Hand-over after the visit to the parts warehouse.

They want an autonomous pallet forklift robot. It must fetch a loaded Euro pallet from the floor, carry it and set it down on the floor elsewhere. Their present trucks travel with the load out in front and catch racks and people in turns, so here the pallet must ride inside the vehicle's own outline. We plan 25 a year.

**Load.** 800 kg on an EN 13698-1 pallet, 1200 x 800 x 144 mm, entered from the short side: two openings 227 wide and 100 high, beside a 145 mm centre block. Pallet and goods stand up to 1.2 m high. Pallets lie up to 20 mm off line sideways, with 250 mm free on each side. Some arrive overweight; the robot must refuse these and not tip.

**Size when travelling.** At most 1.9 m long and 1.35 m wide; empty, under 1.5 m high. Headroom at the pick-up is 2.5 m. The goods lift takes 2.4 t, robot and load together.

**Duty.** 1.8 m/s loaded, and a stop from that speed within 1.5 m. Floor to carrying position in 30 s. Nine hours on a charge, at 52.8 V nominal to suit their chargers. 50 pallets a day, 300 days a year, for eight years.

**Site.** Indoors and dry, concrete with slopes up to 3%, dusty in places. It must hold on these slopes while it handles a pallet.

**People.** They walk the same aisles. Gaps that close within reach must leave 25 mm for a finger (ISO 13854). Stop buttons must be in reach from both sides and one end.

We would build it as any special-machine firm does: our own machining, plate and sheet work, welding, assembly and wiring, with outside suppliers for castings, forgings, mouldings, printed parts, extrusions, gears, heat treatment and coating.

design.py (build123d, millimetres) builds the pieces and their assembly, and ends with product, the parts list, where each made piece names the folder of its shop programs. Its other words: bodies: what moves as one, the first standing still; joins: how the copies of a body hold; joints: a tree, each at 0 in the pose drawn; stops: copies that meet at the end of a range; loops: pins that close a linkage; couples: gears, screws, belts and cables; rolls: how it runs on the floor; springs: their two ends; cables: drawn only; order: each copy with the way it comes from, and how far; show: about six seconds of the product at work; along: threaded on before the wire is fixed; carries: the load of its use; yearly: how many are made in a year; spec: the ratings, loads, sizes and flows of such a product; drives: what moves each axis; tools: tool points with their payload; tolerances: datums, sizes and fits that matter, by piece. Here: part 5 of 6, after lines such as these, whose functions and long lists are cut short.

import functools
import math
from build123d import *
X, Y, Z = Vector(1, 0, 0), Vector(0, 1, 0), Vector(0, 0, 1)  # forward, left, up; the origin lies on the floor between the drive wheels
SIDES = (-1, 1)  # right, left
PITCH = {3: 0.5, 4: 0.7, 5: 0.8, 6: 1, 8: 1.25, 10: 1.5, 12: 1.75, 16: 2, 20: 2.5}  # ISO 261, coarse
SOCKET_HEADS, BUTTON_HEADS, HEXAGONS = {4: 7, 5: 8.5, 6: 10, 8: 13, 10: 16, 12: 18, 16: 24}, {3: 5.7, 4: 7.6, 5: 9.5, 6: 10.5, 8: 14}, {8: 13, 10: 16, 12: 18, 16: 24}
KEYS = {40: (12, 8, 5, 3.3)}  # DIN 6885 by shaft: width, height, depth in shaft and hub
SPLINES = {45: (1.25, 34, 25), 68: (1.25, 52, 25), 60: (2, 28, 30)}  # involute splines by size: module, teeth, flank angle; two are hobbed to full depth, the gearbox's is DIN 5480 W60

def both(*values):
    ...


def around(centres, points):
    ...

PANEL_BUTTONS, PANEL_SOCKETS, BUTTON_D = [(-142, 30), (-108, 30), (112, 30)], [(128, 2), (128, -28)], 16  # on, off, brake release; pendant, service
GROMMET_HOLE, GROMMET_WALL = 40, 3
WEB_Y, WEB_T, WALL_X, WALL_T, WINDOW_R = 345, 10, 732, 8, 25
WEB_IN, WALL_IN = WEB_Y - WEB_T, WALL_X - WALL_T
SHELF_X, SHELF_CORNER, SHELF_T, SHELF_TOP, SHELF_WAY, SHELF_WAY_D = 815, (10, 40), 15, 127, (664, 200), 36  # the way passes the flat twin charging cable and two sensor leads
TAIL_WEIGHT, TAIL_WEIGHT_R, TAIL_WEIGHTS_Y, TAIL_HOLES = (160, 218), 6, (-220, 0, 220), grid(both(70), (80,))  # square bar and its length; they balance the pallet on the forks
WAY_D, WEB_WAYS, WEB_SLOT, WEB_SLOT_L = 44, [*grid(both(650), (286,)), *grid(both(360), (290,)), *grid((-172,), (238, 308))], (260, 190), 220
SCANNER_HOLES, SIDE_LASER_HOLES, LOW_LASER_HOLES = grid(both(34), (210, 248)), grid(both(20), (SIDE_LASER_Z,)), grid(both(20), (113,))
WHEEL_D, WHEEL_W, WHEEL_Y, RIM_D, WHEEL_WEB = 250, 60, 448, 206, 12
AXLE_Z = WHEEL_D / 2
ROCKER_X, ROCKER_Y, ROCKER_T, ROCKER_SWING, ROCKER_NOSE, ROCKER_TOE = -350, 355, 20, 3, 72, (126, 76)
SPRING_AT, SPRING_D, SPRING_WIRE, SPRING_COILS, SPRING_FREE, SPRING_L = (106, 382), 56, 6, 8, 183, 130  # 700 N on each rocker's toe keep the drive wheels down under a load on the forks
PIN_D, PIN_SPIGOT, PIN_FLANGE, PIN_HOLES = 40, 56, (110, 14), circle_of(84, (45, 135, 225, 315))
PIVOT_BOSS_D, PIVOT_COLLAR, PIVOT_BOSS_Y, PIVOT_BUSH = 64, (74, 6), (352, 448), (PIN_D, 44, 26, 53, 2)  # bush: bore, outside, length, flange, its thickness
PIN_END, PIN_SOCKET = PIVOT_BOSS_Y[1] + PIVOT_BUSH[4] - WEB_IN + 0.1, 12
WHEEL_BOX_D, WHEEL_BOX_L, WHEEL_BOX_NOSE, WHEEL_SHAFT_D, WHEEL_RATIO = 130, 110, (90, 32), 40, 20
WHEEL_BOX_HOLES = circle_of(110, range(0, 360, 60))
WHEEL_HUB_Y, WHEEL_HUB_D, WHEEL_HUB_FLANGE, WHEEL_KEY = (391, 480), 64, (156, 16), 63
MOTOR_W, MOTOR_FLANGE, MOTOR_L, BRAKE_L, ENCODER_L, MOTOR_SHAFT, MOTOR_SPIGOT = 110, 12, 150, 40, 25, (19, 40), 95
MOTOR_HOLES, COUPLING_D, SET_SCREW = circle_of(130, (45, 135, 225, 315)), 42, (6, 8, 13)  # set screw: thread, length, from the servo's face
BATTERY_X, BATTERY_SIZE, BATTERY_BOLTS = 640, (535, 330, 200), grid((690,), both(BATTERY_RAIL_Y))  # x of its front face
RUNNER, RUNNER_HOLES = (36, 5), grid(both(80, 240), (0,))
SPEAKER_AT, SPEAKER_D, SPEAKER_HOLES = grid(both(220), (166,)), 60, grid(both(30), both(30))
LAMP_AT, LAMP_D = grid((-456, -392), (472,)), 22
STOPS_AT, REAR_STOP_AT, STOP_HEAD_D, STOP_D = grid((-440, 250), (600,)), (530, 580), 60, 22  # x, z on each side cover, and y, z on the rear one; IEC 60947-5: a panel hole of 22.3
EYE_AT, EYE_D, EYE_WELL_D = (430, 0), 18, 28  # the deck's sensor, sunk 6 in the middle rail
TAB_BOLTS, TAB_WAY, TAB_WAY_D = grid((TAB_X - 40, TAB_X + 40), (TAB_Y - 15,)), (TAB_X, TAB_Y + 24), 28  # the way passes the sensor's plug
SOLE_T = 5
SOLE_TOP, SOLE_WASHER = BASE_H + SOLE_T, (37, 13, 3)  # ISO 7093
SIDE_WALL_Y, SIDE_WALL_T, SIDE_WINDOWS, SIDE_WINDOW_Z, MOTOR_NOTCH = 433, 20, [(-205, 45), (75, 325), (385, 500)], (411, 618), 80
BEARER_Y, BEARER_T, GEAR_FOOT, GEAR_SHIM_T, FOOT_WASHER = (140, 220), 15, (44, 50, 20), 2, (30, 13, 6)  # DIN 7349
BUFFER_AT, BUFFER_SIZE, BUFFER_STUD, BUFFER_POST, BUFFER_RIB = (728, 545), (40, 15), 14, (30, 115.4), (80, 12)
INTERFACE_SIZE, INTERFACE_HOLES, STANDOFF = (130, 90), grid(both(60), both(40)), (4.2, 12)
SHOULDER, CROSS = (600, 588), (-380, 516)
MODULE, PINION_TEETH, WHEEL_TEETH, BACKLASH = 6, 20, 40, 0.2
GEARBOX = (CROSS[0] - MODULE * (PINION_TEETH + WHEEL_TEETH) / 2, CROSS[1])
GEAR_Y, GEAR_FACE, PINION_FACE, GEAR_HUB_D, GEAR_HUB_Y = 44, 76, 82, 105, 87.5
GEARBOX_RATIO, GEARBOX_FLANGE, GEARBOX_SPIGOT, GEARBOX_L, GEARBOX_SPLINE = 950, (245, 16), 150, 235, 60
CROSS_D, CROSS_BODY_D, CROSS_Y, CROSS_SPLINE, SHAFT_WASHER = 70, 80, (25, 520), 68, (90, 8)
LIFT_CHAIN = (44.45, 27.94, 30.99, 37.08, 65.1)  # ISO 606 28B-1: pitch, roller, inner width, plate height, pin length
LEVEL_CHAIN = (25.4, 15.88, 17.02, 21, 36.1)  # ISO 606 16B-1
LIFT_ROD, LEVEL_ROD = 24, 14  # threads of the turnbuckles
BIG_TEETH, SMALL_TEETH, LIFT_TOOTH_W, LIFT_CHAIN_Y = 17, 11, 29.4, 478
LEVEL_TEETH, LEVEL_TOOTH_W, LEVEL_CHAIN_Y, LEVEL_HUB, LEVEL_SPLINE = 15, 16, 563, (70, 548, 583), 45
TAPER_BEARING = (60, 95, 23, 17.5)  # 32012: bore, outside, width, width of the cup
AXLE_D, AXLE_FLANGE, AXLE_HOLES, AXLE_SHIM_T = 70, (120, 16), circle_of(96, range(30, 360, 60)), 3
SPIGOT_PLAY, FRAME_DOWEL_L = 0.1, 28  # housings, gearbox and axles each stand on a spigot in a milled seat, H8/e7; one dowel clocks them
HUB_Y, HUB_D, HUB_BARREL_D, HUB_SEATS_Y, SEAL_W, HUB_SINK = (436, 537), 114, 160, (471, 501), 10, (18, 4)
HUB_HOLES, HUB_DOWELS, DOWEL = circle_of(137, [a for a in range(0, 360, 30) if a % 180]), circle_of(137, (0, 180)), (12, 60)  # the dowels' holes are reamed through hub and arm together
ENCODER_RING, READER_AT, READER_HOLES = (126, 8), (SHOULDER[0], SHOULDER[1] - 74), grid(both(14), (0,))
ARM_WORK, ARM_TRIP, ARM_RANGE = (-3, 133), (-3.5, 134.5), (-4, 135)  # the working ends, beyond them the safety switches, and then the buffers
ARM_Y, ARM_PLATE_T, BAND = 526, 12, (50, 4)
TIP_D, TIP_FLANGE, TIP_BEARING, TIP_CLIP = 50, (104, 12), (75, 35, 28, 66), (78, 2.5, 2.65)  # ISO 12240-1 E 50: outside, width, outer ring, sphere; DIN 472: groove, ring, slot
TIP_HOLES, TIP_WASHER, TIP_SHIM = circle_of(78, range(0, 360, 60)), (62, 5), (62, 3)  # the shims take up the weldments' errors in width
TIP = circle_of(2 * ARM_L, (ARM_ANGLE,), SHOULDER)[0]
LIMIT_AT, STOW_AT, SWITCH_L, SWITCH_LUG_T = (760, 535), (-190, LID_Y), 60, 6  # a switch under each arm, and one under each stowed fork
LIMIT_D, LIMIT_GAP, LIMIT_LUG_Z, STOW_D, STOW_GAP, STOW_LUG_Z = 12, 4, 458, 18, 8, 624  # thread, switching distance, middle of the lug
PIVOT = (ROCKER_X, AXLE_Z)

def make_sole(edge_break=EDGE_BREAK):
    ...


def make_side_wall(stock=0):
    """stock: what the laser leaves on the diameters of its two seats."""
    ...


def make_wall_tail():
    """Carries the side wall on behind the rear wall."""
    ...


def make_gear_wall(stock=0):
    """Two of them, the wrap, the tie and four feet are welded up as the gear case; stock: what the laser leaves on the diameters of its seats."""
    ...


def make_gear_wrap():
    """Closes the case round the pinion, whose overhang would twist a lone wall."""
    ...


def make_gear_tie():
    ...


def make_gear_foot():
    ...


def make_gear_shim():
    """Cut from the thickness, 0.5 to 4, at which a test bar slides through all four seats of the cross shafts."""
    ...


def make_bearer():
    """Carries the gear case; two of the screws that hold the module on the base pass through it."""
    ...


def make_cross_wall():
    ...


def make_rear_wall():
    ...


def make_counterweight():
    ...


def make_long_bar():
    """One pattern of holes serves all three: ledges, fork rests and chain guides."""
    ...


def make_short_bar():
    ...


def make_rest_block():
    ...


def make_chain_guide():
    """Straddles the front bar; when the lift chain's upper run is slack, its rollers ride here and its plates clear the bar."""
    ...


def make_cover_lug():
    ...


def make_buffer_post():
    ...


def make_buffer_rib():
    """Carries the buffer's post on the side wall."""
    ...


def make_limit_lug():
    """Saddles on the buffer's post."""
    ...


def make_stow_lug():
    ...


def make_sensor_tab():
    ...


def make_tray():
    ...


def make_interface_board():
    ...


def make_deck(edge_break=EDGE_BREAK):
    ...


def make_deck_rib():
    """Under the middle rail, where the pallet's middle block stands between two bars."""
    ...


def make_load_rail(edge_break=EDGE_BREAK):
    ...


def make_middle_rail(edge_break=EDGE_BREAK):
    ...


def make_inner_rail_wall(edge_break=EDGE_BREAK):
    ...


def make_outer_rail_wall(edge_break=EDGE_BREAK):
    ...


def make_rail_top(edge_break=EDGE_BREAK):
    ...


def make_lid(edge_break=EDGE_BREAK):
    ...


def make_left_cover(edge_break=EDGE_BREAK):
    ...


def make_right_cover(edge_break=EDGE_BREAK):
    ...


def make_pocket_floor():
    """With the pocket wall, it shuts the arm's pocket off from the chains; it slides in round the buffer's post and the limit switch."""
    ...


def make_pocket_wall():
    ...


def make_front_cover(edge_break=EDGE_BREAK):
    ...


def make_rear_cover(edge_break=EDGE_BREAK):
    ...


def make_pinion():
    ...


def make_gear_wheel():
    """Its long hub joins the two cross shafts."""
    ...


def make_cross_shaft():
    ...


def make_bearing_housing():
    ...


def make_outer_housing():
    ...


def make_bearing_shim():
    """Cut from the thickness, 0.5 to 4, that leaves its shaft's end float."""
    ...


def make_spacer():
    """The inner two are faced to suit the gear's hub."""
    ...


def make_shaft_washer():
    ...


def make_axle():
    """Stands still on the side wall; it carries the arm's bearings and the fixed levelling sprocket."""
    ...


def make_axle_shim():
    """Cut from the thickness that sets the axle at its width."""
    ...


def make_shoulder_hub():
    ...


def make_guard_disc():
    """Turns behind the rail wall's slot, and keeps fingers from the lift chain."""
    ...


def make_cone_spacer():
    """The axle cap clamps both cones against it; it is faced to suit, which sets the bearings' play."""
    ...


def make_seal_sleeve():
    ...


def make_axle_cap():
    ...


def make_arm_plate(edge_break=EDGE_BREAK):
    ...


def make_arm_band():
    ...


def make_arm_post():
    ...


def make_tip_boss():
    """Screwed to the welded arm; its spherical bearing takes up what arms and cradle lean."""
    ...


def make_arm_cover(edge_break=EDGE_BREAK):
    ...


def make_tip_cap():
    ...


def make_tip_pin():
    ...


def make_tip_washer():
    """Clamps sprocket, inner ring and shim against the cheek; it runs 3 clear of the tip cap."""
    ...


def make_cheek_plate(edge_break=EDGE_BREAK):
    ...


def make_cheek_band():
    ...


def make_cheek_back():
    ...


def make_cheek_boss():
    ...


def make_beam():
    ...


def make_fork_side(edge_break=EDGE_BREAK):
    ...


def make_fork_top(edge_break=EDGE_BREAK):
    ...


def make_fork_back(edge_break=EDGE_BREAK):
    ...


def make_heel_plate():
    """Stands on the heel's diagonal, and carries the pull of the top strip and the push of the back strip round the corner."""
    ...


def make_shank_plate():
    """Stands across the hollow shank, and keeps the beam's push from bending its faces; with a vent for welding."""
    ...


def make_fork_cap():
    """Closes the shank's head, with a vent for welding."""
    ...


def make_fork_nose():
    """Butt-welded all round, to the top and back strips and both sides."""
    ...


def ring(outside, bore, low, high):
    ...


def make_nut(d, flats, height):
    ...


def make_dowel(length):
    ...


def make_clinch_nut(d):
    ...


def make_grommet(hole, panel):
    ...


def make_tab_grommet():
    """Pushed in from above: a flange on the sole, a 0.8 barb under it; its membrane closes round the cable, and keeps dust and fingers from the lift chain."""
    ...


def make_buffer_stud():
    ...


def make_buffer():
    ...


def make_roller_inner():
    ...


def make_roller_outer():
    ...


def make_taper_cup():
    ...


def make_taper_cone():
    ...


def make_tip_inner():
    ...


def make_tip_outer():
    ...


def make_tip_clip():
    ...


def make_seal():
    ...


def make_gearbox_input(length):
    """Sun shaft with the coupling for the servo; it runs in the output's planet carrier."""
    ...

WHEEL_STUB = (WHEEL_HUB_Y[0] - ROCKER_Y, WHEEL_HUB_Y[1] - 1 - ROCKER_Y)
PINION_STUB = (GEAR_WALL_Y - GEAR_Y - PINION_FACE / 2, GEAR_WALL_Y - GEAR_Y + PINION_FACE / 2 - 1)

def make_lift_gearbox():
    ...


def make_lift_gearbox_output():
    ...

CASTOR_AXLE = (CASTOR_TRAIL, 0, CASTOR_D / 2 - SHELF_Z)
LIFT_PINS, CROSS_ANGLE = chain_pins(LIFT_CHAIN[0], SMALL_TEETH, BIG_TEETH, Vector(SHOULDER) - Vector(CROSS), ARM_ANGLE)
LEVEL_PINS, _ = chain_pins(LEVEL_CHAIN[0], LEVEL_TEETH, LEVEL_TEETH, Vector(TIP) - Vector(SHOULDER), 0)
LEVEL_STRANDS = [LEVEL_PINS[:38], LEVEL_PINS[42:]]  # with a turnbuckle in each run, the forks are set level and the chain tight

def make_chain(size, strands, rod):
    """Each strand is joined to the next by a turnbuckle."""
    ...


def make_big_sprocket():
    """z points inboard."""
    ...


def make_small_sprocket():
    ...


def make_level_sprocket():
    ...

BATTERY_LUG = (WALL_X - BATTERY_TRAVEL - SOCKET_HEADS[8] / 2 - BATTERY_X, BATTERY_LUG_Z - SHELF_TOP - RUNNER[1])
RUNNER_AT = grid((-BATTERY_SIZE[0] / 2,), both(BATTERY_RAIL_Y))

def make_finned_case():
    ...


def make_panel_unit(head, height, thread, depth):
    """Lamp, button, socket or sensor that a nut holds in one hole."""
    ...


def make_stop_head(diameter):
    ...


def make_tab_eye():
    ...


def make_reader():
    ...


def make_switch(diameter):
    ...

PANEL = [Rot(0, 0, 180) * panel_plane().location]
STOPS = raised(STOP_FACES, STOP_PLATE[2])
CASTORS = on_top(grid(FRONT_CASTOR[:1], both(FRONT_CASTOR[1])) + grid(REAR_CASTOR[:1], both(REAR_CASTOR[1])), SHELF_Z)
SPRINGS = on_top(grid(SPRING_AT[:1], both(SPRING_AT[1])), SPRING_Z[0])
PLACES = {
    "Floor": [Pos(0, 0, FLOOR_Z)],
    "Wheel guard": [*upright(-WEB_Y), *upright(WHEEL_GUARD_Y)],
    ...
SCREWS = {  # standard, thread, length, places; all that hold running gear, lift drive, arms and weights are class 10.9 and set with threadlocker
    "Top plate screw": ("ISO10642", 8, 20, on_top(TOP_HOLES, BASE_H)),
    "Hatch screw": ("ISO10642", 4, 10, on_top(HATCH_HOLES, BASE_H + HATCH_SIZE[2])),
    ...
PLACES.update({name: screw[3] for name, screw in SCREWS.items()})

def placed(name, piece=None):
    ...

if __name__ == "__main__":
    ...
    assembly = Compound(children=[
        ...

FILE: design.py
        *placed("Stop head", make_stop_head(STOP_HEAD_D)),  # Stop head
        *placed("Stop nut", make_nut(STOP_D, 26, 6)),  # Stop nut
        *placed("Sole", make_sole()),  # Sole
        *placed("Sole washer", ring(*SOLE_WASHER[:2], 0, SOLE_WASHER[2])),  # Sole washer
        *placed("Bearer", make_bearer()),  # Bearer
        *placed("Side wall", make_side_wall()),  # Side wall
        *placed("Wall tail", make_wall_tail()),  # Wall tail
        *placed("Wall grommet", make_grommet(WAY_D, SIDE_WALL_T)),  # Wall grommet
        *placed("Gear wall", make_gear_wall()),  # Gear wall
        *placed("Gear wrap", make_gear_wrap()),  # Gear wrap
        *placed("Gear tie", make_gear_tie()),  # Gear tie
        *placed("Gear foot", make_gear_foot()),  # Gear foot
        *placed("Gear shim", make_gear_shim()),  # Gear shim
        *placed("Gear foot washer", ring(*FOOT_WASHER[:2], 0, FOOT_WASHER[2])),  # Gear foot washer
        *placed("Side wall dowel", make_dowel(FRAME_DOWEL_L)),  # Side wall dowel
        *placed("Gear wall dowel", make_dowel(FRAME_DOWEL_L)),  # Gear wall dowel
        *placed("Gearbox dowel", make_dowel(FRAME_DOWEL_L)),  # Gearbox dowel
        *placed("Cross wall", make_cross_wall()),  # Cross wall
        *placed("Rear wall", make_rear_wall()),  # Rear wall
        *placed("Long bar", make_long_bar()),  # Long bar
        *placed("Short bar", make_short_bar()),  # Short bar
        *placed("Cover lug", make_cover_lug()),  # Cover lug
        *placed("Buffer post", make_buffer_post()),  # Buffer post
        *placed("Buffer rib", make_buffer_rib()),  # Buffer rib
        *placed("Rest block", make_rest_block()),  # Rest block
        *placed("Chain guide", make_chain_guide()),  # Chain guide
        *placed("Buffer stud", make_buffer_stud()),  # Buffer stud
        *placed("Buffer", make_buffer()),  # Buffer
        *placed("Sensor tab", make_sensor_tab()),  # Sensor tab
        *placed("Tab grommet", make_tab_grommet()),  # Tab grommet
        *placed("Tab sensor", make_tab_eye()),  # Tab sensor
        *placed("Counterweight", make_counterweight()),  # Counterweight
        *placed("Tray", make_tray()),  # Tray
        *placed("Tray nut", make_clinch_nut(5)),  # Tray nut
        *placed("Standoff", ring(STANDOFF[0], 3, 0, STANDOFF[1])),  # Standoff
        *placed("Interface board", make_interface_board()),  # Interface board
        *placed("Brake resistor", make_finned_case()),  # Brake resistor
        *placed("Lift gearbox", make_lift_gearbox()),  # Lift gearbox
        *placed("Lift gearbox input", make_gearbox_input(GEARBOX_L)),  # Lift gearbox input
        *placed("Lift gearbox output", make_lift_gearbox_output()),  # Lift gearbox output
        *placed("Pinion", make_pinion()),  # Pinion
        *placed("Pinion washer", make_shaft_washer()),  # Pinion washer
        *placed("Gear wheel", make_gear_wheel()),  # Gear wheel
        *placed("Bearing housing", make_bearing_housing()),  # Bearing housing
        *placed("Outer housing", make_outer_housing()),  # Outer housing
        *placed("Bearing shim", make_bearing_shim()),  # Bearing shim
        *placed("Roller bearing inner ring", make_roller_inner()),  # Roller bearing inner ring
        *placed("Roller bearing outer ring", make_roller_outer()),  # Roller bearing outer ring
        *placed("Cross shaft", make_cross_shaft()),  # Cross shaft
        *placed("Spacer", make_spacer()),  # Spacer
        *placed("Small sprocket", make_small_sprocket()),  # Small sprocket
        *placed("Shaft washer", make_shaft_washer()),  # Shaft washer
        *placed("Lift chain", make_chain(LIFT_CHAIN, [LIFT_PINS], LIFT_ROD)),  # Lift chain
        *placed("Axle", make_axle()),  # Axle
        *placed("Axle shim", make_axle_shim()),  # Axle shim
        *placed("Cone spacer", make_cone_spacer()),  # Cone spacer
        *placed("Seal sleeve", make_seal_sleeve()),  # Seal sleeve
        *placed("Fixed sprocket", make_level_sprocket()),  # Fixed sprocket
        *placed("Axle cap", make_axle_cap()),  # Axle cap
        *placed("Taper cup", make_taper_cup()),  # Taper cup
        *placed("Taper cone", make_taper_cone()),  # Taper cone
        *placed("Hub seal", make_seal()),  # Hub seal
        *placed("Shoulder hub", make_shoulder_hub()),  # Shoulder hub
        *placed("Guard disc", make_guard_disc()),  # Guard disc
        *placed("Big sprocket", make_big_sprocket()),  # Big sprocket
        *placed("Hub dowel", make_dowel(DOWEL[1])),  # Hub dowel
        *placed("Encoder ring", ring(ENCODER_RING[0], HUB_D, 0, ENCODER_RING[1])),  # Encoder ring
        *placed("Encoder reader", make_reader()),  # Encoder reader
        *placed("Limit lug", make_limit_lug()),  # Limit lug
        *placed("Limit switch", make_switch(LIMIT_D)),  # Limit switch
        *placed("Limit nut", make_nut(LIMIT_D, HEXAGONS[LIMIT_D], 6)),  # Limit nut
        *placed("Stow lug", make_stow_lug()),  # Stow lug
        *placed("Stow switch", make_switch(STOW_D)),  # Stow switch
        *placed("Stow nut", make_nut(STOW_D, 24, 4)),  # Stow nut
        *placed("Arm plate", make_arm_plate()),  # Arm plate
        *placed("Arm band", make_arm_band()),  # Arm band
        *placed("Arm post", make_arm_post()),  # Arm post
        *placed("Tip boss", make_tip_boss()),  # Tip boss
        *placed("Tip bearing inner ring", make_tip_inner()),  # Tip bearing inner ring
        *placed("Tip bearing outer ring", make_tip_outer()),  # Tip bearing outer ring
        *placed("Tip circlip", make_tip_clip()),  # Tip circlip

        *placed("Level chain", make_chain(LEVEL_CHAIN, LEVEL_STRANDS, LEVEL_ROD)),  # Level chain
        *placed("Arm cover", make_arm_cover()),  # Arm cover
        *placed("Tip cap", make_tip_cap()),  # Tip cap
        *placed("Tip pin", make_tip_pin()),  # Tip pin
        *placed("Tip shim", ring(TIP_SHIM[0], TIP_D + 0.1, 0, TIP_SHIM[1])),  # Tip shim
        *placed("Tip sprocket", make_level_sprocket()),  # Tip sprocket
        *placed("Tip washer", make_tip_washer()),  # Tip washer
        *placed("Cheek plate", make_cheek_plate()),  # Cheek plate
        *placed("Cheek band", make_cheek_band()),  # Cheek band
        *placed("Cheek back", make_cheek_back()),  # Cheek back
        *placed("Cheek boss", make_cheek_boss()),  # Cheek boss
        *placed("Beam", make_beam()),  # Beam
        *placed("Fork top", make_fork_top()),  # Fork top
        *placed("Fork back", make_fork_back()),  # Fork back
        *placed("Fork side", make_fork_side()),  # Fork side
        *placed("Heel plate", make_heel_plate()),  # Heel plate
        *placed("Shank plate", make_shank_plate()),  # Shank plate
        *placed("Fork cap", make_fork_cap()),  # Fork cap
        *placed("Fork nose", make_fork_nose()),  # Fork nose
        *placed("Deck", make_deck()),  # Deck
        *placed("Deck rib", make_deck_rib()),  # Deck rib
        *placed("Load rail", make_load_rail()),  # Load rail
        *placed("Middle rail", make_middle_rail()),  # Middle rail
        *placed("Inner rail wall", make_inner_rail_wall()),  # Inner rail wall
        *placed("Outer rail wall", make_outer_rail_wall()),  # Outer rail wall
        *placed("Rail top", make_rail_top()),  # Rail top
        *placed("Lid", make_lid()),  # Lid
        *placed("Right cover", make_right_cover()),  # Right cover
        *placed("Left cover", make_left_cover()),  # Left cover
        *placed("Front cover", make_front_cover()),  # Front cover
        *placed("Pocket floor", make_pocket_floor()),  # Pocket floor
        *placed("Pocket wall", make_pocket_wall()),  # Pocket wall
        *placed("Rear cover", make_rear_cover()),  # Rear cover
        *placed("Lamp", make_panel_unit(29, 12, LAMP_D, 36)),  # Lamp
        *placed("Lamp nut", make_nut(LAMP_D, 26, 6)),  # Lamp nut
        *placed("Deck sensor", make_panel_unit(24, 2, EYE_D, 45)),  # Deck sensor
        *placed("Deck sensor nut", make_nut(EYE_D, 24, 4)),  # Deck sensor nut
        *placed("Top plate screw"),  # Top plate screw
        *placed("Hatch screw"),  # Hatch screw
        *placed("Tail weight screw"),  # Tail weight screw
        *placed("Spring bracket screw"),  # Spring bracket screw
        *placed("Pin screw"),  # Pin screw
        *placed("Pivot bolt"),  # Pivot bolt
        *placed("Stop screw"),  # Stop screw
        *placed("Wheel gearbox screw"),  # Wheel gearbox screw
        *placed("Servo screw"),  # Servo screw
        *placed("Coupling screw"),  # Coupling screw
        *placed("Hub bolt"),  # Hub bolt
        *placed("Wheel bolt"),  # Wheel bolt
        *placed("Castor bolt"),  # Castor bolt
        *placed("Battery screw"),  # Battery screw
        *placed("Runner screw"),  # Runner screw
        *placed("Battery lug screw"),  # Battery lug screw
        *placed("Battery stop screw"),  # Battery stop screw
        *placed("Pallet sensor screw"),  # Pallet sensor screw
        *placed("Case screw"),  # Case screw
        *placed("Resistor screw"),  # Resistor screw
        *placed("Charger screw"),  # Charger screw
        *placed("Speaker screw"),  # Speaker screw
        *placed("Frame screw"),  # Frame screw
        *placed("Corner screw"),  # Corner screw
        *placed("Scanner corner screw"),  # Scanner corner screw
        *placed("Dimple screw"),  # Dimple screw
        *placed("Laser screw"),  # Laser screw
        *placed("Lower skin screw"),  # Lower skin screw
        *placed("Rib screw"),  # Rib screw
        *placed("Hanger screw"),  # Hanger screw
        *placed("Panel screw"),  # Panel screw
        *placed("Screen screw"),  # Screen screw
        *placed("Disc screw"),  # Disc screw
        *placed("Latch screw"),  # Latch screw
        *placed("Sole screw"),  # Sole screw
        *placed("Bearer screw"),  # Bearer screw
        *placed("Gear foot screw"),  # Gear foot screw
        *placed("Weight screw"),  # Weight screw
        *placed("Tab bolt"),  # Tab bolt
        *placed("Tab screw"),  # Tab screw
        *placed("Tray screw"),  # Tray screw
        *placed("Device screw"),  # Device screw
        *placed("Board screw"),  # Board screw
        *placed("Lift gearbox screw"),  # Lift gearbox screw
        *placed("Pinion bolt"),  # Pinion bolt
        *placed("Housing screw"),  # Housing screw
        *placed("Outer housing screw"),  # Outer housing screw
        *placed("Guide screw"),  # Guide screw
        *placed("Shaft bolt"),  # Shaft bolt
        *placed("Axle screw"),  # Axle screw
        *placed("Axle cap screw"),  # Axle cap screw
        *placed("Hub screw"),  # Hub screw
        *placed("Tip boss screw"),  # Tip boss screw
        *placed("Reader screw"),  # Reader screw
        *placed("Arm cover screw"),  # Arm cover screw
        *placed("Tip cap screw"),  # Tip cap screw
        *placed("Tip pin screw"),  # Tip pin screw
        *placed("Tip washer screw"),  # Tip washer screw
        *placed("Deck screw"),  # Deck screw
        *placed("Lid screw"),  # Lid screw
        *placed("Cover screw"),  # Cover screw
    ])


# ---- The product
S355, S235, C45, CRMO, GALVANISED = "structural steel S355", "mild steel S235", "steel C45", "alloy steel 42CrMo4", "galvanised steel DX51D"
SHEET_ALLOY, BAR_ALLOY = "aluminium 5052-H32", "aluminium 6061-T6"
GREEN, LIGHT_GREY, MID_GREY, DARK_GREY, BLACK = "#a4d21e paint", "#9aa0a4 paint", "#6d7074 paint", "#4b4f54 paint", "#26282a paint"
RIGHT, LEFT, FRONT, REAR = (0, 2), (1, 2), (0, 2), (1, 2)


def made(material, finish, *names, folder=None):
    return {name: {"folder": folder or name.lower().replace(" ", "_"), "material": material, "finish": finish} for name in names}


def bought(what, material, finish, grams, *threads):
    return {"bought": what, "material": material, "finish": finish, "grams": grams, **({"threads": [t for row in threads for t in row]} if threads else {})}


def thread(male, d, points, z0, z1, pitch=None):
    return [{"male": male, "d": d, "pitch": pitch or PITCH[d], "from": [*p, z0], "to": [*p, z1]} for p in points]


def panel_unit(name, what, finish, grams, d, pitch, depth, nut):
    return {name: bought(what, "pa6", finish, grams, thread(True, d, [(0, 0)], -0.5, 1 - depth, pitch)),
            f"{name} nut": bought(what, "brass", "nickel", round(0.04 * d * nut, 1), thread(False, d, [(0, 0)], 0, nut, pitch))}


def copies(*names, part=(0, 1)):
    """The copies of these pieces; part (k, n) takes the k-th of n equal shares of each."""
    k, shares = part
    return [f"{name}-{i + 1}" for name in names for i in range(k * len(PLACES[name]) // shares, (k + 1) * len(PLACES[name]) // shares)]


def place_of(copy):
    name, number = copy.rsplit("-", 1)
    return PLACES[name][int(number) - 1]


def listed(vector):
    return [round(v, 4) + 0 for v in vector]


def joined(how, name, host):
    """Each copy with its share of the host's copies."""
    many, hosts = copies(name), copies(host)
    return [[copy, hosts[k * len(hosts) // len(many)], how] for k, copy in enumerate(many)]


def joined_by_side(how, name, host):
    """The same, where the copies alternate right and left."""
    return [[copy, f"{host}-{k % 2 + 1}", how] for k, copy in enumerate(copies(name))]


def welded_to_all(name, *hosts):
    return [[copy, host, "weld"] for copy in copies(name) for host in copies(*hosts)]


def put(which, *moves):
    """One step; the moves lead from its place outward."""
    if len(moves) == 1:
        return [{"put": which, "from": listed(moves[0].normalized()), "travel": round(moves[0].length, 1)}]
    return [{"put": which, **({"path": [listed(move) for move in moves]} if moves else {})}]


def slid(which, travel, *then):
    """Steps for copies that come along their own z, one for each direction."""
    ways = {}
    for copy in which:
        ways.setdefault(tuple(listed(place_of(copy).z_axis.direction)), []).append(copy)
    return [step for way, names in ways.items() for step in put(names, Vector(way) * travel, *then)]


def driven(*names, part=(0, 1)):
    return [step for name in names for step in slid(copies(name, part=part), SCREWS[name][2] + 3)]


def group(name, *steps):
    return [{"group": name, "steps": [step for row in steps for step in row]}]


def hinge(name, on, moves, at, axis, **more):
    return {"name": name, "type": "hinge", "on": on, "moves": moves, "at": listed(at), "axis": listed(axis), **more}


def at_side(point, y=0):
    return (point[0], y, point[1])


SERVO = "brushless servo motor 48 V 1.5 kW 3000 rpm, with 24 V spring brake 10 N m and two-channel encoder"
WHEEL_BOX = f"planetary gearbox {WHEEL_RATIO}:1, 300 N m, sealed wheel bearings"
LIFT_BOX_NAME = f"planetary gearbox, four stages, {GEARBOX_RATIO}:1, 3700 N m, splined shaft DIN 5480 W{GEARBOX_SPLINE} on taper roller bearings for 70 kN"
CASTOR = "heavy twin-wheel swivel castor, 80 mm cast polyamide, 1400 kg"
DRIVE_WHEEL = "drive wheel 250 x 60, antistatic polyurethane on a steel centre, 1000 kg"
STOP_BUTTON = "emergency stop button 22 mm, twist release, 2 NC"
ROLLERS, TAPERS, RUBBER_BUFFER = "spherical roller bearing 22214, sealed, 70 x 125 x 38", "taper roller bearing 32012, 60 x 95 x 23", "polyurethane buffer 40 x 15, 90 Shore A, stud M8"
SPHERICAL = "spherical plain bearing GE50, 50 x 75 x 35, maintenance-free, sealed, 6 degrees of tilt"
SWITCH = "inductive safety switch M{} x 1, {} mm, flush, two channels, 24 V"
ARM_ENCODER = f"absolute magnetic ring encoder, two channels, PL d, bore {HUB_D}, 24 V 1 W"
AXIS = [(0, 0)]


def key(shaft, length):
    width, height = KEYS[shaft][:2]
    return bought(f"parallel key DIN6885 A {width} x {height} x {length}, steel C45", C45, "steel", round(7.6e-3 * width * height * length))


def dowel(length):
    return bought(f"hardened dowel pin {DOWEL[0]} m6 x {length}, steel, ISO 8734", "hardened steel, 60 HRC", "ground steel", round(0.88 * length))


def coupling_thread(length):
    d, reach, z = SET_SCREW
    return [{"male": False, "d": d, "pitch": PITCH[d], "from": [COUPLING_D / 2, 0, z - length], "to": [COUPLING_D / 2 - 1 - reach, 0, z - length]}]


def lug_threads():
    (x, z), face = BATTERY_LUG, BATTERY_SIZE[1] / 2
    return [{"male": False, "d": 8, "pitch": PITCH[8], "from": [x, side * face, z], "to": [x, side * (face - 12), z]} for side in SIDES]


def bush(bore, outside, length, flange, _):
    return bought(f"flanged composite bush {bore} x {outside} x {length}, flange {flange}", "steel strip with bronze and PTFE lining", "tin-plated steel", round(1.6 * bore))


PIECES = {
    **made(S355, BLACK, "Floor", "Web", "Bulkhead", "Toe plate", "Battery rail", "Shelf", "End wall", "Gusset", "Ladder", "Wheel guard", "Rocker plate", "Pivot boss", "Castor pad",
           "Lifting ring", "Spring bracket"),
    **made(S355, BLACK, "Lower spring seat", "Upper spring seat", folder="spring_seat"),
    **made("spring steel", BLACK, "Rocker spring"),
    **made(S355, BLACK, "Pad gusset", folder="gusset"),
    **made(S235, BLACK, "Corner frame", "Scanner frame", "Counterweight", "Tail weight", "Latch plate", "Skin hanger", "Battery stop"),
    **made(SHEET_ALLOY, MID_GREY, "Top plate"),
    **made(S235, MID_GREY, "Hatch"),
    **made(C45, "blackened steel", "Wheel hub", "Spacer", "Cone spacer", "Seal sleeve", "Tip washer"),
    **made(S235, "zinc steel", "Stop sleeve", "Shaft washer"),
    **made(S235, "zinc steel", "Pivot washer", "Hub washer", folder="end_washer"),
    **made(S235, "zinc steel", "Pinion washer", folder="shaft_washer"),
    **made("ABS", DARK_GREY, "Side skin"),
    **made("ABS", LIGHT_GREY, "Front skin", "Rear skin", "Lower skin", "Front lower skin"),
    **made("PA12", LIGHT_GREY, "Upper corner", "Lower corner", "Upper scanner corner", "Lower scanner corner"),
    **made("PA12", "grey plastic", "Skin rib"),
    **made("acrylic", "#4a5cff plastic", "Light ring", "Light bar"),
    **made(BAR_ALLOY, DARK_GREY, "Light cap"),
    **made("FR4", "green plastic", "Light board", "Interface board"),
    **made(SHEET_ALLOY, "#f2d21c paint", "Stop plate"),
    **made("acetal (POM)", "black plastic", "Battery runner", "Chain guide"),
    **made("steel DC01", "steel", "Bearing shim", "Gear shim"),
    **made(S355, "steel", "Axle shim"),
    **made(SHEET_ALLOY, LIGHT_GREY, "Operator panel", "Lid"),
    **made(S355, GREEN, "Sole", "Side wall", "Wall tail", "Gear wall", "Cross wall", "Rear wall", "Long bar", "Short bar", "Cover lug", "Buffer post", "Buffer rib", "Rest block", "Sensor tab",
           "Bearer", "Gear wrap", "Gear tie", "Gear foot", "Limit lug", "Stow lug",
           "Arm plate", "Arm band", "Arm post", "Cheek plate", "Cheek band", "Cheek back", "Cheek boss", "Beam", "Fork side", "Fork top", "Fork back", "Heel plate", "Shank plate", "Fork cap", "Fork nose"),
    **made(SHEET_ALLOY, GREEN, "Deck", "Inner rail wall", "Outer rail wall", "Rail top", "Right cover", "Left cover", "Pocket floor", "Pocket wall", "Front cover", "Rear cover", "Arm cover",
           "Deck rib", "Load rail", "Middle rail"),
    **made(SHEET_ALLOY, "#3a3d3a paint", "Tip cap"),
    **made(BAR_ALLOY, "#3a3d3a paint", "Axle cap"),
    **made(GALVANISED, "zinc steel", "Tray"),
    **made(CRMO, "blackened steel", "Cross shaft", "Axle", "Tip pin", "Pinion", "Gear wheel"),
    **made(S355, "blackened steel", "Bearing housing", "Outer housing", "Shoulder hub", "Guard disc", "Tip boss"),

    **{name: {"bought": f"{standard} {'' if standard == 'TAPPING' else 'M'}{d}x{length}"} for name, (standard, d, length, _) in SCREWS.items()},
    **{name: {"bought": f"ISO7380 M6x{SCREWS[name][2]}", "finish": GREEN} for name in ("Cover screw", "Arm cover screw")},
    "Lower skin washer": bought("large washer 6.4 x 18 x 1.6, DIN 9021", "steel", "zinc steel", 2.8),
    "Sole washer": bought("large washer 13 x 37 x 3, DIN 9021", "steel", "zinc steel", 22),
    "Gear foot washer": bought("thick washer 13 x 30 x 6, DIN 7349, 200 HV", "steel", "zinc steel", 27),
    **dict.fromkeys(("Corner nut", "Scanner corner nut"), {"bought": "CLINCH M6"}), "Tray nut": {"bought": "CLINCH M5"},
    "Panel nut": {"bought": "ISO4032 M4"},
    "Limit nut": {"bought": f"ISO4035 M{LIMIT_D}x1"},
    "Standoff": {"bought": f"STANDOFF M3x{STANDOFF[1]}"},
    "Hub dowel": dowel(DOWEL[1]), **dict.fromkeys(("Side wall dowel", "Gear wall dowel", "Gearbox dowel"), dowel(FRAME_DOWEL_L)),
    "Wheel key": key(WHEEL_SHAFT_D, WHEEL_KEY),
    "Tip shim": bought(f"support washer DIN 988 S {TIP_D} x {TIP_SHIM[0]} x {TIP_SHIM[1]}, or thinner shim rings to suit", "spring steel", "steel", 25),
    "Pivot pin": bought(f"flanged load pin {PIN_D} mm, 20 kN, two channels, 24 V 1 W", "stainless steel", "steel", 2300, thread(False, 16, AXIS, PIN_END, PIN_END - 30)),
    **dict.fromkeys(("Inner pivot bush", "Outer pivot bush"), bush(*PIVOT_BUSH)),
    "Tip bearing inner ring": bought(SPHERICAL, "bearing steel 100Cr6", "chrome", 300),
    "Tip bearing outer ring": bought(SPHERICAL, "bearing steel 100Cr6 with PTFE fabric", "ground steel", 240),
    "Tip circlip": bought(f"bore circlip DIN 472 {TIP_BEARING[0]} x {TIP_CLIP[1]}, groove {TIP_CLIP[0]} x {TIP_CLIP[2]}", "spring steel", "blackened spring steel", 22),
    "Roller bearing inner ring": bought(ROLLERS, "bearing steel 100Cr6", "ground steel", 1200),
    "Roller bearing outer ring": bought(ROLLERS, "bearing steel 100Cr6", "ground steel", 750),
    "Taper cup": bought(TAPERS, "bearing steel 100Cr6", "ground steel", 200),
    "Taper cone": bought(TAPERS, "bearing steel 100Cr6", "ground steel", 390),
    "Hub seal": bought(f"rotary shaft seal {AXLE_D} x {TAPER_BEARING[1]} x {SEAL_W}, type AS, NBR", "rubber NBR", "black rubber", 45),
    "Grommet": bought(f"rubber grommet for a {GROMMET_HOLE} mm hole, 3 mm panel", "rubber EPDM", "black rubber", 8),
    "Web grommet": bought(f"rubber grommet for a {WAY_D} mm hole, {WEB_T} mm panel", "rubber EPDM", "black rubber", 11),
    "Shelf grommet": bought(f"rubber cable bushing for a {SHELF_WAY_D} mm hole, {SHELF_T} mm wall", "rubber EPDM", "black rubber", 8),
    "Wall grommet": bought(f"rubber cable bushing for a {WAY_D} mm hole, {SIDE_WALL_T} mm wall", "rubber EPDM", "black rubber", 16),
    "Tab grommet": bought(f"push-in rubber membrane grommet, barbed, for a {TAB_WAY_D} mm hole, {SOLE_T} mm panel", "rubber EPDM", "black rubber", 5),
    "Edge guard": bought(f"rubber grommet strip for a {WEB_T} mm edge, cut to length", "rubber EPDM", "black rubber", 40),
    "Buffer stud": bought(RUBBER_BUFFER, "steel", "zinc steel", 30, thread(True, 8, AXIS, 0, -BUFFER_STUD)),
    "Buffer": bought(RUBBER_BUFFER, "polyurethane", "black rubber", 19),

    "Servo": bought(SERVO, "aluminium, copper and electrical steel", "black paint", 4300),
    "Servo rotor": bought(SERVO, "steel", "steel", 1900),
    "Servo brake": bought(SERVO, "steel", "black paint", 1300),
    "Servo encoder": bought(SERVO, "aluminium", "black paint", 300),
    "Wheel gearbox": bought(WHEEL_BOX, "steel", "grey paint", 7000, thread(False, 8, WHEEL_BOX_HOLES, 0, -20), thread(False, 8, MOTOR_HOLES, -WHEEL_BOX_L, 18 - WHEEL_BOX_L)),
    "Wheel gearbox input": bought(WHEEL_BOX, "steel", "steel", 400, coupling_thread(WHEEL_BOX_L)),
    "Wheel gearbox output": bought(WHEEL_BOX, "steel", "steel", 2300, thread(False, 16, AXIS, WHEEL_STUB[1], WHEEL_STUB[1] - 32)),
    "Lift gearbox": bought(LIFT_BOX_NAME, "cast iron", "grey paint", 34000, thread(False, 8, MOTOR_HOLES, -GEARBOX_L, 18 - GEARBOX_L)),
    "Lift gearbox input": bought(LIFT_BOX_NAME, "steel", "steel", 1500, coupling_thread(GEARBOX_L)),
    "Lift gearbox output": bought(LIFT_BOX_NAME, "steel", "steel", 5300, thread(False, 16, AXIS, PINION_STUB[1], PINION_STUB[1] - 32)),
    "Wheel centre": bought(DRIVE_WHEEL, "steel", "black paint", 4800),
    "Tread": bought(DRIVE_WHEEL, "polyurethane", "#2f8f5b plastic", 1100),
    "Castor plate": bought(CASTOR, "steel", "zinc steel", 1000),
    "Castor fork": bought(CASTOR, "steel", "zinc steel", 1300),
    "Castor wheels": bought(CASTOR, "cast polyamide on steel hubs", "#2b2b2b plastic", 1000),
    "Lift chain": bought(f"roller chain 28B-1, {len(LIFT_PINS)} pitches, breaking load 200 kN, greased for life, with turnbuckle M{LIFT_ROD} class 8.8", "steel", "steel",
                         round(8.6 * LIFT_CHAIN[0] * (len(LIFT_PINS) + 4))),
    "Level chain": bought(f"roller chain 16B-1, two strands of {' and '.join(str(len(pins) - 1) for pins in LEVEL_STRANDS)} pitches, with two turnbuckles M{LEVEL_ROD} class 8.8", "steel", "steel",
                          round(2.7 * LEVEL_CHAIN[0] * (len(LEVEL_PINS) + 4))),
    "Big sprocket": bought(f"plate sprocket 28B-1, {BIG_TEETH} hardened teeth, bored, drilled, reamed and slotted", C45, "blackened steel", 7100),
    "Small sprocket": bought(f"sprocket 28B-1, {SMALL_TEETH} hardened teeth, bore broached to a spline of {SPLINES[CROSS_SPLINE][1]} teeth", C45, "blackened steel", 5500),
    **dict.fromkeys(("Fixed sprocket", "Tip sprocket"), bought(f"sprocket 16B-1, {LEVEL_TEETH} hardened teeth, bore broached to a spline of {SPLINES[LEVEL_SPLINE][1]} teeth", C45, "blackened steel", 1600)),

    "Battery": bought("LiFePO4 battery 52.8 V 70 Ah, with protection board, thermistors, CAN, its own contactor and enable input, and a 125 A fuse on its output and on its charge port, which a second enable input closes",
                      "steel case", "black paint", 70000, thread(False, 4, around(RUNNER_AT, RUNNER_HOLES), 0, 8), lug_threads()),
    "Battery plug": bought("two-pole battery connector 175 A, both halves, on its bracket", "PC", "red plastic", 400),
    "Amplifier": bought("servo amplifier 48 V, 40 A, 100 A peak, with 24 V input for its logic, chopper, and safe bus with STO, SS1, SLS, SDI and brake test", "aluminium", "aluminium", 900),
    "Computer": bought("navigation computer 24 V 40 W, with radio, CAN and audio output", "aluminium", "black paint", 1100),
    "Safety controller": bought("safety PLC 24 V 10 W, with safe bus, analogue inputs and outputs for contactors, relays and lights", "PC", "#f2d21c plastic", 600),
    "Lift safety module": bought("safe motion and I/O module 24 V 8 W, with safe bus, two encoder inputs and fused 24 V outputs", "PC", "#f2d21c plastic", 600),
    "Precharge relay": bought("precharge relay with resistor 15 ohm 50 W, coil 24 V", "PA6", "black plastic", 120),
    "Brake relay": bought("safety relay, two force-guided relays in series, coils 24 V 1 W, contacts 24 V 6 A, read back", "PA6", "#f2d21c plastic", 150),
    "Dynamic brake": bought("dynamic brake unit for a servo, 100 A peak, coil 24 V 4 W: at rest its force-guided contacts part the motor from the amplifier and close it on 3 x 0.33 ohm 300 W", "aluminium", "aluminium", 1200),
    "Contactor": bought("DC contactor 48 V 200 A, coil 24 V 4 W, with mirror contact", "PA6", "black plastic", 450),
    "Main fuse": bought("fuse holder with fuse 125 A 80 V and a tap fused 10 A", "PA6", "black plastic", 150),
    "Lift fuse": bought("fuse holder with slow fuse 50 A 80 V", "PA6", "black plastic", 150),
    "Converter": bought("DC-DC converter 48 V to 24 V 300 W, with fused outputs", "aluminium", "aluminium", 800),
    "Brake resistor": bought("braking resistor 2.2 ohm 500 W in a finned case, with thermal cut-out", "aluminium", "aluminium", 900),
    "Busbar": bought("two-pole distribution block 250 A, covered, with a slow 50 A fuse on each output", "PA6", "black plastic", 300),
    "Charging contacts": bought("charging contact block, two poles of 120 A and a pilot", "PA6", "black plastic", 700),
    "Speaker": bought("speaker 64 mm, 8 ohm 10 W", "steel", "black plastic", 120),
    "Scanner": bought("safety laser scanner 270 degrees, 24 V 5 W", "aluminium", "black plastic", 1300, thread(False, 5, SCANNER_HOLES, 0, 12)),
    "Side laser": bought("2D laser scanner 24 V 4 W, on its foot", "aluminium", "black plastic", 350, thread(False, 5, SIDE_LASER_HOLES, 0, 12)),
    "Low laser": bought("2D laser scanner 24 V 4 W, on a hanging foot", "aluminium", "black plastic", 350, thread(False, 5, LOW_LASER_HOLES, 0, 12)),
    "LED strip": bought("blue LED strip 24 V 7 W, self-adhesive", "silicone", "#4a5cff plastic", 30),
    "Screen": bought("panel display 24 V 4 W", "PC", "#3c4044 plastic", 220),
    **panel_unit("Button", "push button 16 mm, 2 NO, 24 V", "stainless steel", 15, BUTTON_D, 1, 22, 4),
    **panel_unit("Socket", "panel socket 16 mm with cap, for the service lead", "black plastic", 20, BUTTON_D, 1, 18, 4),
    **panel_unit("Pendant socket", "panel socket 16 mm with jumper plug, for the pendant", "black plastic", 35, BUTTON_D, 1, 18, 4),
    **panel_unit("Main switch", "key switch 16 mm, 2 NO, the key comes out when it is off", "stainless steel", 30, BUTTON_D, 1, 22, 4),
    **panel_unit("Lamp", "pilot lamp 22 mm, blue LED 24 V 0.5 W", "#35b8f0 plastic", 20, LAMP_D, 1, 36, 6),
    **panel_unit("Deck sensor", "photoelectric sensor M18, 2 to 50 mm with background suppression, 24 V 1 W", "black plastic", 30, EYE_D, 1, 45, 4),
    "Pallet sensor": bought("laser distance sensor 24 V 1 W, 0.05 to 2 m", "aluminium", "black plastic", 60),
    "Stop body": bought(STOP_BUTTON, "pa6", "black plastic", 14, thread(True, STOP_D, AXIS, -13, -0.5, 1.5)),
    "Stop nut": bought(STOP_BUTTON, "pa6", "grey plastic", 4, thread(False, STOP_D, AXIS, 0, 6, 1.5)),
    "Stop contacts": bought(STOP_BUTTON, "pa6", "grey plastic", 28),
    "Stop head": bought(STOP_BUTTON, "pa6", "#d8382e plastic", 28),
    "Tab sensor": bought("code reader 24 V 3 W", "aluminium", "black plastic", 90),
    "Encoder ring": bought(ARM_ENCODER, "steel", "steel", 140),
    "Encoder reader": bought(ARM_ENCODER, "aluminium", "black plastic", 30),
    "Limit switch": bought(SWITCH.format(LIMIT_D, LIMIT_GAP), "brass", "nickel", 35, thread(True, LIMIT_D, AXIS, -SWITCH_L, -1, 1)),
    "Stow switch": bought(SWITCH.format(STOW_D, STOW_GAP), "brass", "nickel", 60, thread(True, STOW_D, AXIS, -SWITCH_L, -1, 1)),
    "Stow nut": bought(f"sensor nut M{STOW_D} x 1", "brass", "nickel", 8, thread(False, STOW_D, AXIS, 0, 4, 1)),
}

HANDS = {"right": (-1, RIGHT), "left": (1, LEFT)}
CASTOR_NAMES = [f"{end} {hand} castor" for end in ("front", "rear") for hand in HANDS]
STOP_HEAD_COPIES = copies("Stop head")
BODIES = {"frame": ["Floor-1"]}
JOINTS, COUPLES, DRIVES, STOPS_MET, SPRUNG = [], [], [], [], []
for k, (hand, (side, part)) in enumerate(HANDS.items()):
    rocker, wheel, rotor, motor = f"{hand} rocker", f"{hand} wheel", f"{hand} rotor", (k, 3)
    BODIES[rocker] = [*copies("Rocker plate", "Pivot boss", "Inner pivot bush", "Outer pivot bush", "Castor pad", "Pad gusset", "Lower spring seat", "Wheel gearbox", "Wheel gearbox screw", part=part),
                      *copies("Servo", "Servo brake", "Servo encoder", "Servo screw", part=motor), *copies("Castor plate", "Castor bolt", part=(k + 2, 4))]
    BODIES[wheel] = copies("Wheel gearbox output", "Wheel key", "Wheel hub", "Hub washer", "Hub bolt", "Wheel centre", "Tread", "Wheel bolt", part=part)
    BODIES[rotor] = copies("Wheel gearbox input", part=part) + copies("Servo rotor", "Coupling screw", part=motor)
    BODIES[f"{hand} arm"] = [*copies("Arm plate", "Arm band", "Arm post", "Tip boss", "Tip boss screw", "Tip bearing outer ring", "Tip circlip", "Level chain", "Arm cover", "Arm cover screw", "Tip cap",
                                     "Tip cap screw", "Shoulder hub", "Guard disc", "Big sprocket", "Hub screw", "Hub dowel", "Encoder ring", part=part), *copies("Taper cup", "Hub seal")[k::2]]
    JOINTS += [hinge(rocker, "frame", rocker, at_side(PIVOT, side * ROCKER_Y), Y, range=both(ROCKER_SWING), holds_by="load"),
               hinge(wheel, rocker, wheel, (0, side * WHEEL_Y, AXLE_Z), Y), hinge(rotor, rocker, rotor, (0, side * WEB_IN, AXLE_Z), Y)]
    STOPS_MET += [{"joint": rocker, "at": angle, "between": copies("Rocker plate", "Stop sleeve", part=part)} for angle in both(ROCKER_SWING)]
    SPRUNG += [{"copy": f"Rocker spring-{k + 1}", "from": [rocker, listed(SPRINGS[k].position)], "to": ["frame", listed(SPRINGS[k].position + SPRING_L * Z)]}]
    COUPLES += [{"follows": rotor, "drive": wheel, "ratio": WHEEL_RATIO, "between": copies("Wheel gearbox input", "Wheel gearbox output", part=part), "unit": True}]
    DRIVES += [{"joint": wheel, "by": copies("Servo", "Servo rotor", part=motor), "rated": 90, "peak": 270, "speed": 825, "brake": True}]
for k, (name, place) in enumerate(zip(CASTOR_NAMES, CASTORS)):
    BODIES[name], BODIES[f"{name} wheels"] = copies("Castor fork", part=(k, 4)), copies("Castor wheels", part=(k, 4))
    JOINTS += [hinge(name, ("frame", "frame", "right rocker", "left rocker")[k], name, place.position, Z),
               hinge(f"{name} wheels", name, f"{name} wheels", place.position + CASTOR_AXLE, Y)]
for k, (head, place) in enumerate(zip(STOP_HEAD_COPIES, STOPS), 1):
    BODIES[f"stop {k}"] = [head]
    JOINTS += [{"name": f"stop {k}", "type": "slide", "on": "frame", "moves": f"stop {k}", "at": listed(place.position), "axis": listed(-place.z_axis.direction), "range": [0, 5],
                "holds_by": [head, f"Stop body-{k}"]}]
BODIES["lift rotor"] = ["Lift gearbox input-1", "Servo rotor-3", "Coupling screw-3"]
BODIES["pinion"] = copies("Lift gearbox output", "Pinion", "Pinion washer", "Pinion bolt")
BODIES["cross shaft"] = copies("Gear wheel", "Cross shaft", "Roller bearing inner ring", "Spacer", "Small sprocket", "Shaft washer", "Shaft bolt")
BODIES["cradle"] = copies("Cheek plate", "Cheek band", "Cheek back", "Cheek boss", "Beam", "Fork top", "Fork back", "Fork side", "Heel plate", "Shank plate", "Fork cap", "Fork nose",
                          "Tip pin", "Tip pin screw", "Tip shim", "Tip bearing inner ring", "Tip sprocket", "Tip washer", "Tip washer screw")
JOINTS += [hinge("shoulder", "frame", "right arm", at_side(SHOULDER, -ARM_Y), -Y, range=list(ARM_RANGE)),
           hinge("left shoulder", "frame", "left arm", at_side(SHOULDER, ARM_Y), -Y),
           hinge("cradle", "right arm", "cradle", at_side(TIP, -ARM_Y), Y),
           hinge("cross shaft", "frame", "cross shaft", at_side(CROSS), -Y),
           hinge("pinion", "frame", "pinion", at_side(GEARBOX, -GEAR_Y), -Y),
           hinge("lift rotor", "frame", "lift rotor", at_side(GEARBOX, -SIDE_WALL_Y), -Y)]
STOPS_MET += [{"joint": "shoulder", "at": angle, "between": met} for angle, met in zip(ARM_RANGE, (["Arm band-1", "Buffer-1"], ["Fork back-1", "Buffer-5"]))]
# Lubricants: pinion and wheel run in adhesive open-gear grease, DIN 51502 OGPF 1, brushed on at assembly and every 5000 lifts, through a lid and the cross wall's middle window.
# Each shoulder hub is packed with KP2K grease between its seals, the splines take MoS2 paste, and the levelling chains come greased like the lift chains.
COUPLES += [{"follows": "cross shaft", "drive": "shoulder", "between": ["Small sprocket-1", "Big sprocket-1"], "belt": "Lift chain-1"},
            {"follows": "left shoulder", "drive": "cross shaft", "between": ["Big sprocket-2", "Small sprocket-2"], "belt": "Lift chain-2"},
            *({"follows": "cradle", "drive": "shoulder", "between": [f"Tip sprocket-{n}", f"Fixed sprocket-{n}"], "belt": f"Level chain-{n}",
               "crossed": True} for n in (1, 2)),
            {"follows": "pinion", "drive": "cross shaft", "ratio": -WHEEL_TEETH / PINION_TEETH, "between": ["Pinion-1", "Gear wheel-1"]},
            {"follows": "lift rotor", "drive": "pinion", "ratio": GEARBOX_RATIO, "between": ["Lift gearbox input-1", "Lift gearbox output-1"], "unit": True}]
DRIVES += [{"joint": "shoulder", "by": ["Servo-3", "Servo rotor-3"], "rated": 10550, "peak": 11400, "speed": 6, "brake": True}]  # 4.8 N m x 2936 x 0.75; the amplifier's current limit holds the peak to what the gearbox bears

DOWELLED = ["Shoulder hub", "Arm plate"]
JOINS = [
    *welded_to_all("Web", "Floor", "Bulkhead", "Toe plate", "Shelf", "End wall", "Ladder"), *welded_to_all("Floor", "Bulkhead", "Toe plate"), *welded_to_all("Ladder", "Bulkhead", "End wall", "Gusset", "Lifting ring"),
    *([rail, host, "weld"] for rail in copies("Battery rail") for host in ("Floor-1", "Bulkhead-3", "Toe plate-1")),
    *joined("weld", "Toe plate", "Shelf"), *joined("weld", "End wall", "Shelf"), *joined("weld", "Gusset", "Web"), *joined("weld", "Wheel guard", "Web"), *joined("weld", "Wheel guard", "Floor"),
    *(join for name in ("Pivot boss", "Castor pad", "Pad gusset", "Lower spring seat") for join in joined("weld", name, "Rocker plate")), *joined("weld", "Pad gusset", "Castor pad"),
    *joined("weld", "Upper spring seat", "Spring bracket"),
    *joined("press", "Inner pivot bush", "Pivot boss"), *joined("press", "Outer pivot bush", "Pivot boss"), *joined("snap", "Grommet", "Hatch"), *joined("snap", "Web grommet", "Web"),
    *joined("snap", "Edge guard", "Web"), ["Shelf grommet-1", "Shelf-1", "snap"], *joined("snap", "Wall grommet", "Side wall"), ["Tab grommet-1", "Sole-1", "snap"],
    *joined("press", "Corner nut", "Corner frame"), *joined("press", "Scanner corner nut", "Scanner frame"), *joined("press", "Tray nut", "Tray"),
    *(join for k, skin in enumerate(copies("Front skin", "Rear skin")) for copy in copies("Skin rib", "Light bar", part=(k, 2)) for join in [[copy, skin, "glue"]]),
    *joined("glue", "LED strip", "Light bar"),
    *welded_to_all("Sole", "Side wall", "Wall tail", "Bearer", "Cross wall", "Rear wall", "Cover lug", "Buffer post", "Buffer rib"),
    *joined("weld", "Buffer rib", "Side wall"), *joined("weld", "Buffer rib", "Buffer post"), *joined("weld", "Rest block", "Rear wall"), *joined("weld", "Limit lug", "Buffer post"),
    *welded_to_all("Side wall", "Cross wall", "Short bar"), *welded_to_all("Rear wall", "Side wall", "Wall tail", "Bearer"),
    *([wall, bar, "weld"] for bar, name in zip(copies("Long bar"), ("Wall tail", "Side wall", "Side wall")) for wall in copies(name)),
    *welded_to_all("Gear wall", "Gear wrap", "Gear tie"), *joined_by_side("weld", "Gear foot", "Gear wall"),
    *[[copy, "Cross wall-1", "weld"] for copy in copies("Bearer", "Stow lug")], *[[wall, bar, "weld"] for wall, bar in zip(copies("Cross wall"), copies("Long bar", "Short bar")[1:])],
    *joined("press", "Side wall dowel", "Side wall"), *joined("press", "Gear wall dowel", "Gear wall"), *([pin, "Gear wall-1", "press"] for pin in copies("Gearbox dowel")),
    *joined("press", "Standoff", "Tray"), *joined_by_side("press", "Roller bearing inner ring", "Cross shaft"),
    *joined_by_side("press", "Taper cup", "Shoulder hub"), *joined_by_side("press", "Hub seal", "Shoulder hub"), *(join for host in DOWELLED for join in joined("press", "Hub dowel", host)),
    *joined("weld", "Guard disc", "Shoulder hub"), *joined("glue", "Encoder ring", "Shoulder hub"), *joined("press", "Tip bearing outer ring", "Tip boss"), *joined("snap", "Tip circlip", "Tip boss"),
    *(join for name in ("Arm band", "Arm post") for join in joined("weld", name, "Arm plate")),
    *(join for host in ("Cheek band", "Cheek back", "Cheek boss") for join in joined_by_side("weld", "Cheek plate", host)), *[[plate, "Beam-1", "weld"] for plate in copies("Cheek plate")[:2]],
    *welded_to_all("Beam", "Fork top", "Fork back", "Fork side"), *(join for host in ("Fork top", "Fork back") for join in joined("weld", "Fork side", host)),
    *(join for name in ("Heel plate", "Fork cap", "Fork nose") for join in joined("weld", "Fork side", name) + joined("weld", name, "Fork top") + joined("weld", name, "Fork back")),
    *joined("weld", "Shank plate", "Fork top"), *joined("weld", "Shank plate", "Fork back"), *([plate, bed, "weld"] for plate, bed in zip(copies("Shank plate"), copies("Fork side")[1::2])),
    *welded_to_all("Deck", "Deck rib", "Inner rail wall", "Outer rail wall"), *joined("weld", "Rail top", "Inner rail wall"), *joined("weld", "Rail top", "Outer rail wall"),
    *([copy, cover, "weld"] for name in ("Pocket floor", "Pocket wall") for copy, cover in zip(copies(name), copies("Right cover", "Left cover"))), *joined("weld", "Pocket wall", "Pocket floor"),
]


def servo_steps(k):
    return slid(copies("Servo", "Servo rotor", "Servo brake", "Servo encoder", part=(k, 3)), -50) + driven("Servo screw", part=(k, 3)) + slid([f"Coupling screw-{k + 1}"], MOTOR_W / 2)


def castor_steps(k):
    return put(copies("Castor plate", "Castor fork", "Castor wheels", part=(k, 4)), -40 * Z) + driven("Castor bolt", part=(k, 4))


def stop_steps(*which):
    return [step for k in which for step in slid([f"Stop plate-{k + 1}"], 30) + slid([f"Stop body-{k + 1}", STOP_HEAD_COPIES[k]], 20) + slid([f"Stop nut-{k + 1}"], 15) + slid([f"Stop contacts-{k + 1}"], -15)]

def chassis_steps():
    steps = put(["Floor-1"]) + put(copies("Web"), 320 * Z) + put(copies("Bulkhead", "Toe plate"), 320 * Z) + put(copies("Battery rail"), 320 * Z)
    for part, way in ((FRONT, X), (REAR, -X)):
        steps += put(copies("Shelf", part=part), 100 * way) + put(copies("End wall", part=part), 100 * way)
    guards = [step for side, part in HANDS.values() for step in put(copies("Wheel guard", part=part), 150 * side * Y)]
    return steps + guards + put(copies("Gusset"), 80 * Z) + put(["Ladder-1"], 30 * Z) + put(copies("Lifting ring"), 20 * Z)


def tail_steps():
    """The weights are lowered through the ladder's middle window, and the outer two pushed aside."""
    right, middle, left = copies("Tail weight")
    return [*put([right], TAIL_WEIGHTS_Y[2] * Y, 330 * Z), *put([left], TAIL_WEIGHTS_Y[0] * Y, 330 * Z), *put([middle], 330 * Z), *driven("Tail weight screw")]


def rocker_steps(k, hand):
    side, part = HANDS[hand]
    out, some = side * Y, functools.partial(copies, part=part)
    return [*slid(some("Pivot pin"), -290, 330 * Z), *driven("Pin screw", part=part),
            *group(f"{hand} rocker", put(some("Rocker plate")), put(some("Pivot boss"), 40 * out), put(some("Castor pad"), -30 * Z), put(some("Pad gusset"), 80 * Z), put(some("Lower spring seat"), 20 * Z),
                   slid(some("Inner pivot bush", "Outer pivot bush"), 30), castor_steps(k + 2), put(some("Rocker spring"), 140 * Z),
                   group(f"{hand} spring bracket", put(some("Spring bracket")), put(some("Upper spring seat"), -20 * Z)), put([f"@{hand} spring bracket"], 20 * Z),
                   put(some("Wheel gearbox", "Wheel gearbox input", "Wheel gearbox output"), -140 * out), driven("Wheel gearbox screw", part=part), servo_steps(k),
                   slid(some("Wheel key"), 15), slid(some("Wheel hub"), 100), slid(some("Hub washer"), 10), driven("Hub bolt", part=part),
                   slid(some("Wheel centre", "Tread"), 90), driven("Wheel bolt", part=part)),
            *put([f"@{hand} rocker"], 470 * out), *slid(some("Pivot washer"), 10), *slid(some("Stop sleeve"), 40), *driven("Pivot bolt", "Stop screw", "Spring bracket screw", part=part)]


def base_electric_steps():
    on_webs = [*copies("Amplifier")[:2], *copies("Contactor")[:2], "Brake relay-1", *copies("Converter", "Computer", "Safety controller", "Battery plug", "Main fuse", "Busbar", "Precharge relay")]
    return [*slid(copies("Web grommet", "Edge guard", "Shelf grommet"), 20), *slid(on_webs, 200), *driven("Case screw"), *slid(["Brake resistor-2"], 20, 310 * Z), *slid(copies("Resistor screw"), 60, 310 * Z),
            *(step for side, part in HANDS.values() for name in ("Speaker", "Speaker screw") for step in slid(copies(name, part=part), 45, -side * SPEAKER_AT[1][0] * Y, 250 * X)),
            *slid(copies("Charging contacts"), 60), *driven("Charger screw"), *slid(copies("Pallet sensor"), 40), *driven("Pallet sensor screw"),
            *group("battery", put(["Battery-1"]), slid(copies("Battery runner"), 10), driven("Runner screw", "Battery lug screw")),
            *put(["@battery"], 720 * X), *driven("Battery screw"), *slid(copies("Battery stop"), 20), *driven("Battery stop screw")]


def end_steps(part, way, skin, lower_skin, *fittings):
    some, end = functools.partial(copies, part=part), "front" if part == FRONT else "rear"
    side = Z.cross(way)
    return [*group(f"{end} corner", put(some("Corner frame")), slid(some("Corner nut"), 10), put(some("Upper corner", "Lower corner"), 120 * (way + side)), driven("Corner screw", part=part)),
            *group(f"{end} scanner corner", put(some("Scanner frame")), slid(some("Scanner corner nut"), 10), slid(some("Scanner", "Side laser", "Low laser"), 30), driven("Laser screw", part=part),
                   put(some("Upper scanner corner", "Lower scanner corner"), 160 * (way - side)), driven("Scanner corner screw", "Dimple screw", part=part)),
            *put([f"@{end} corner"], 250 * side), *put([f"@{end} scanner corner"], -250 * side), *driven("Frame screw", part=part),
            *put([lower_skin], 120 * way), *slid(some("Lower skin washer"), 10), *driven("Lower skin screw", part=part),
            *group(f"{end} skin", put([skin]), put(some("Light bar"), -130 * way), put(some("LED strip"), -130 * way), put(some("Skin rib"), -80 * way), *fittings,
                   put(some("Skin hanger"), -20 * way), driven("Rib screw", part=part)),
            *put([f"@{end} skin"], 130 * way), *slid(some("Hanger screw"), 130)]


def panel_steps():
    return [*group("panel", put(["Operator panel-1"]), slid(copies("Screen"), 20), driven("Screen screw"), slid(copies("Button", "Socket", "Pendant socket", "Main switch"), 30),
                   slid(copies("Button nut", "Socket nut", "Pendant socket nut", "Main switch nut"), 25)),
            *put(["@panel"], PANEL[0].z_axis.direction * 70), *driven("Panel screw"), *slid(copies("Panel nut"), 10)]


def flank_steps(hand):
    side, part = HANDS[hand]
    some = functools.partial(copies, part=part)
    return [*group(f"{hand} skin", put(some("Side skin")), *(slid(some(name), 45) for name in ("Light board", "Light ring", "Light cap")), driven("Disc screw", part=part)),
            *put([f"@{hand} skin"], 130 * side * Y), *slid(some("Latch plate"), 25), *driven("Latch screw", part=part)]
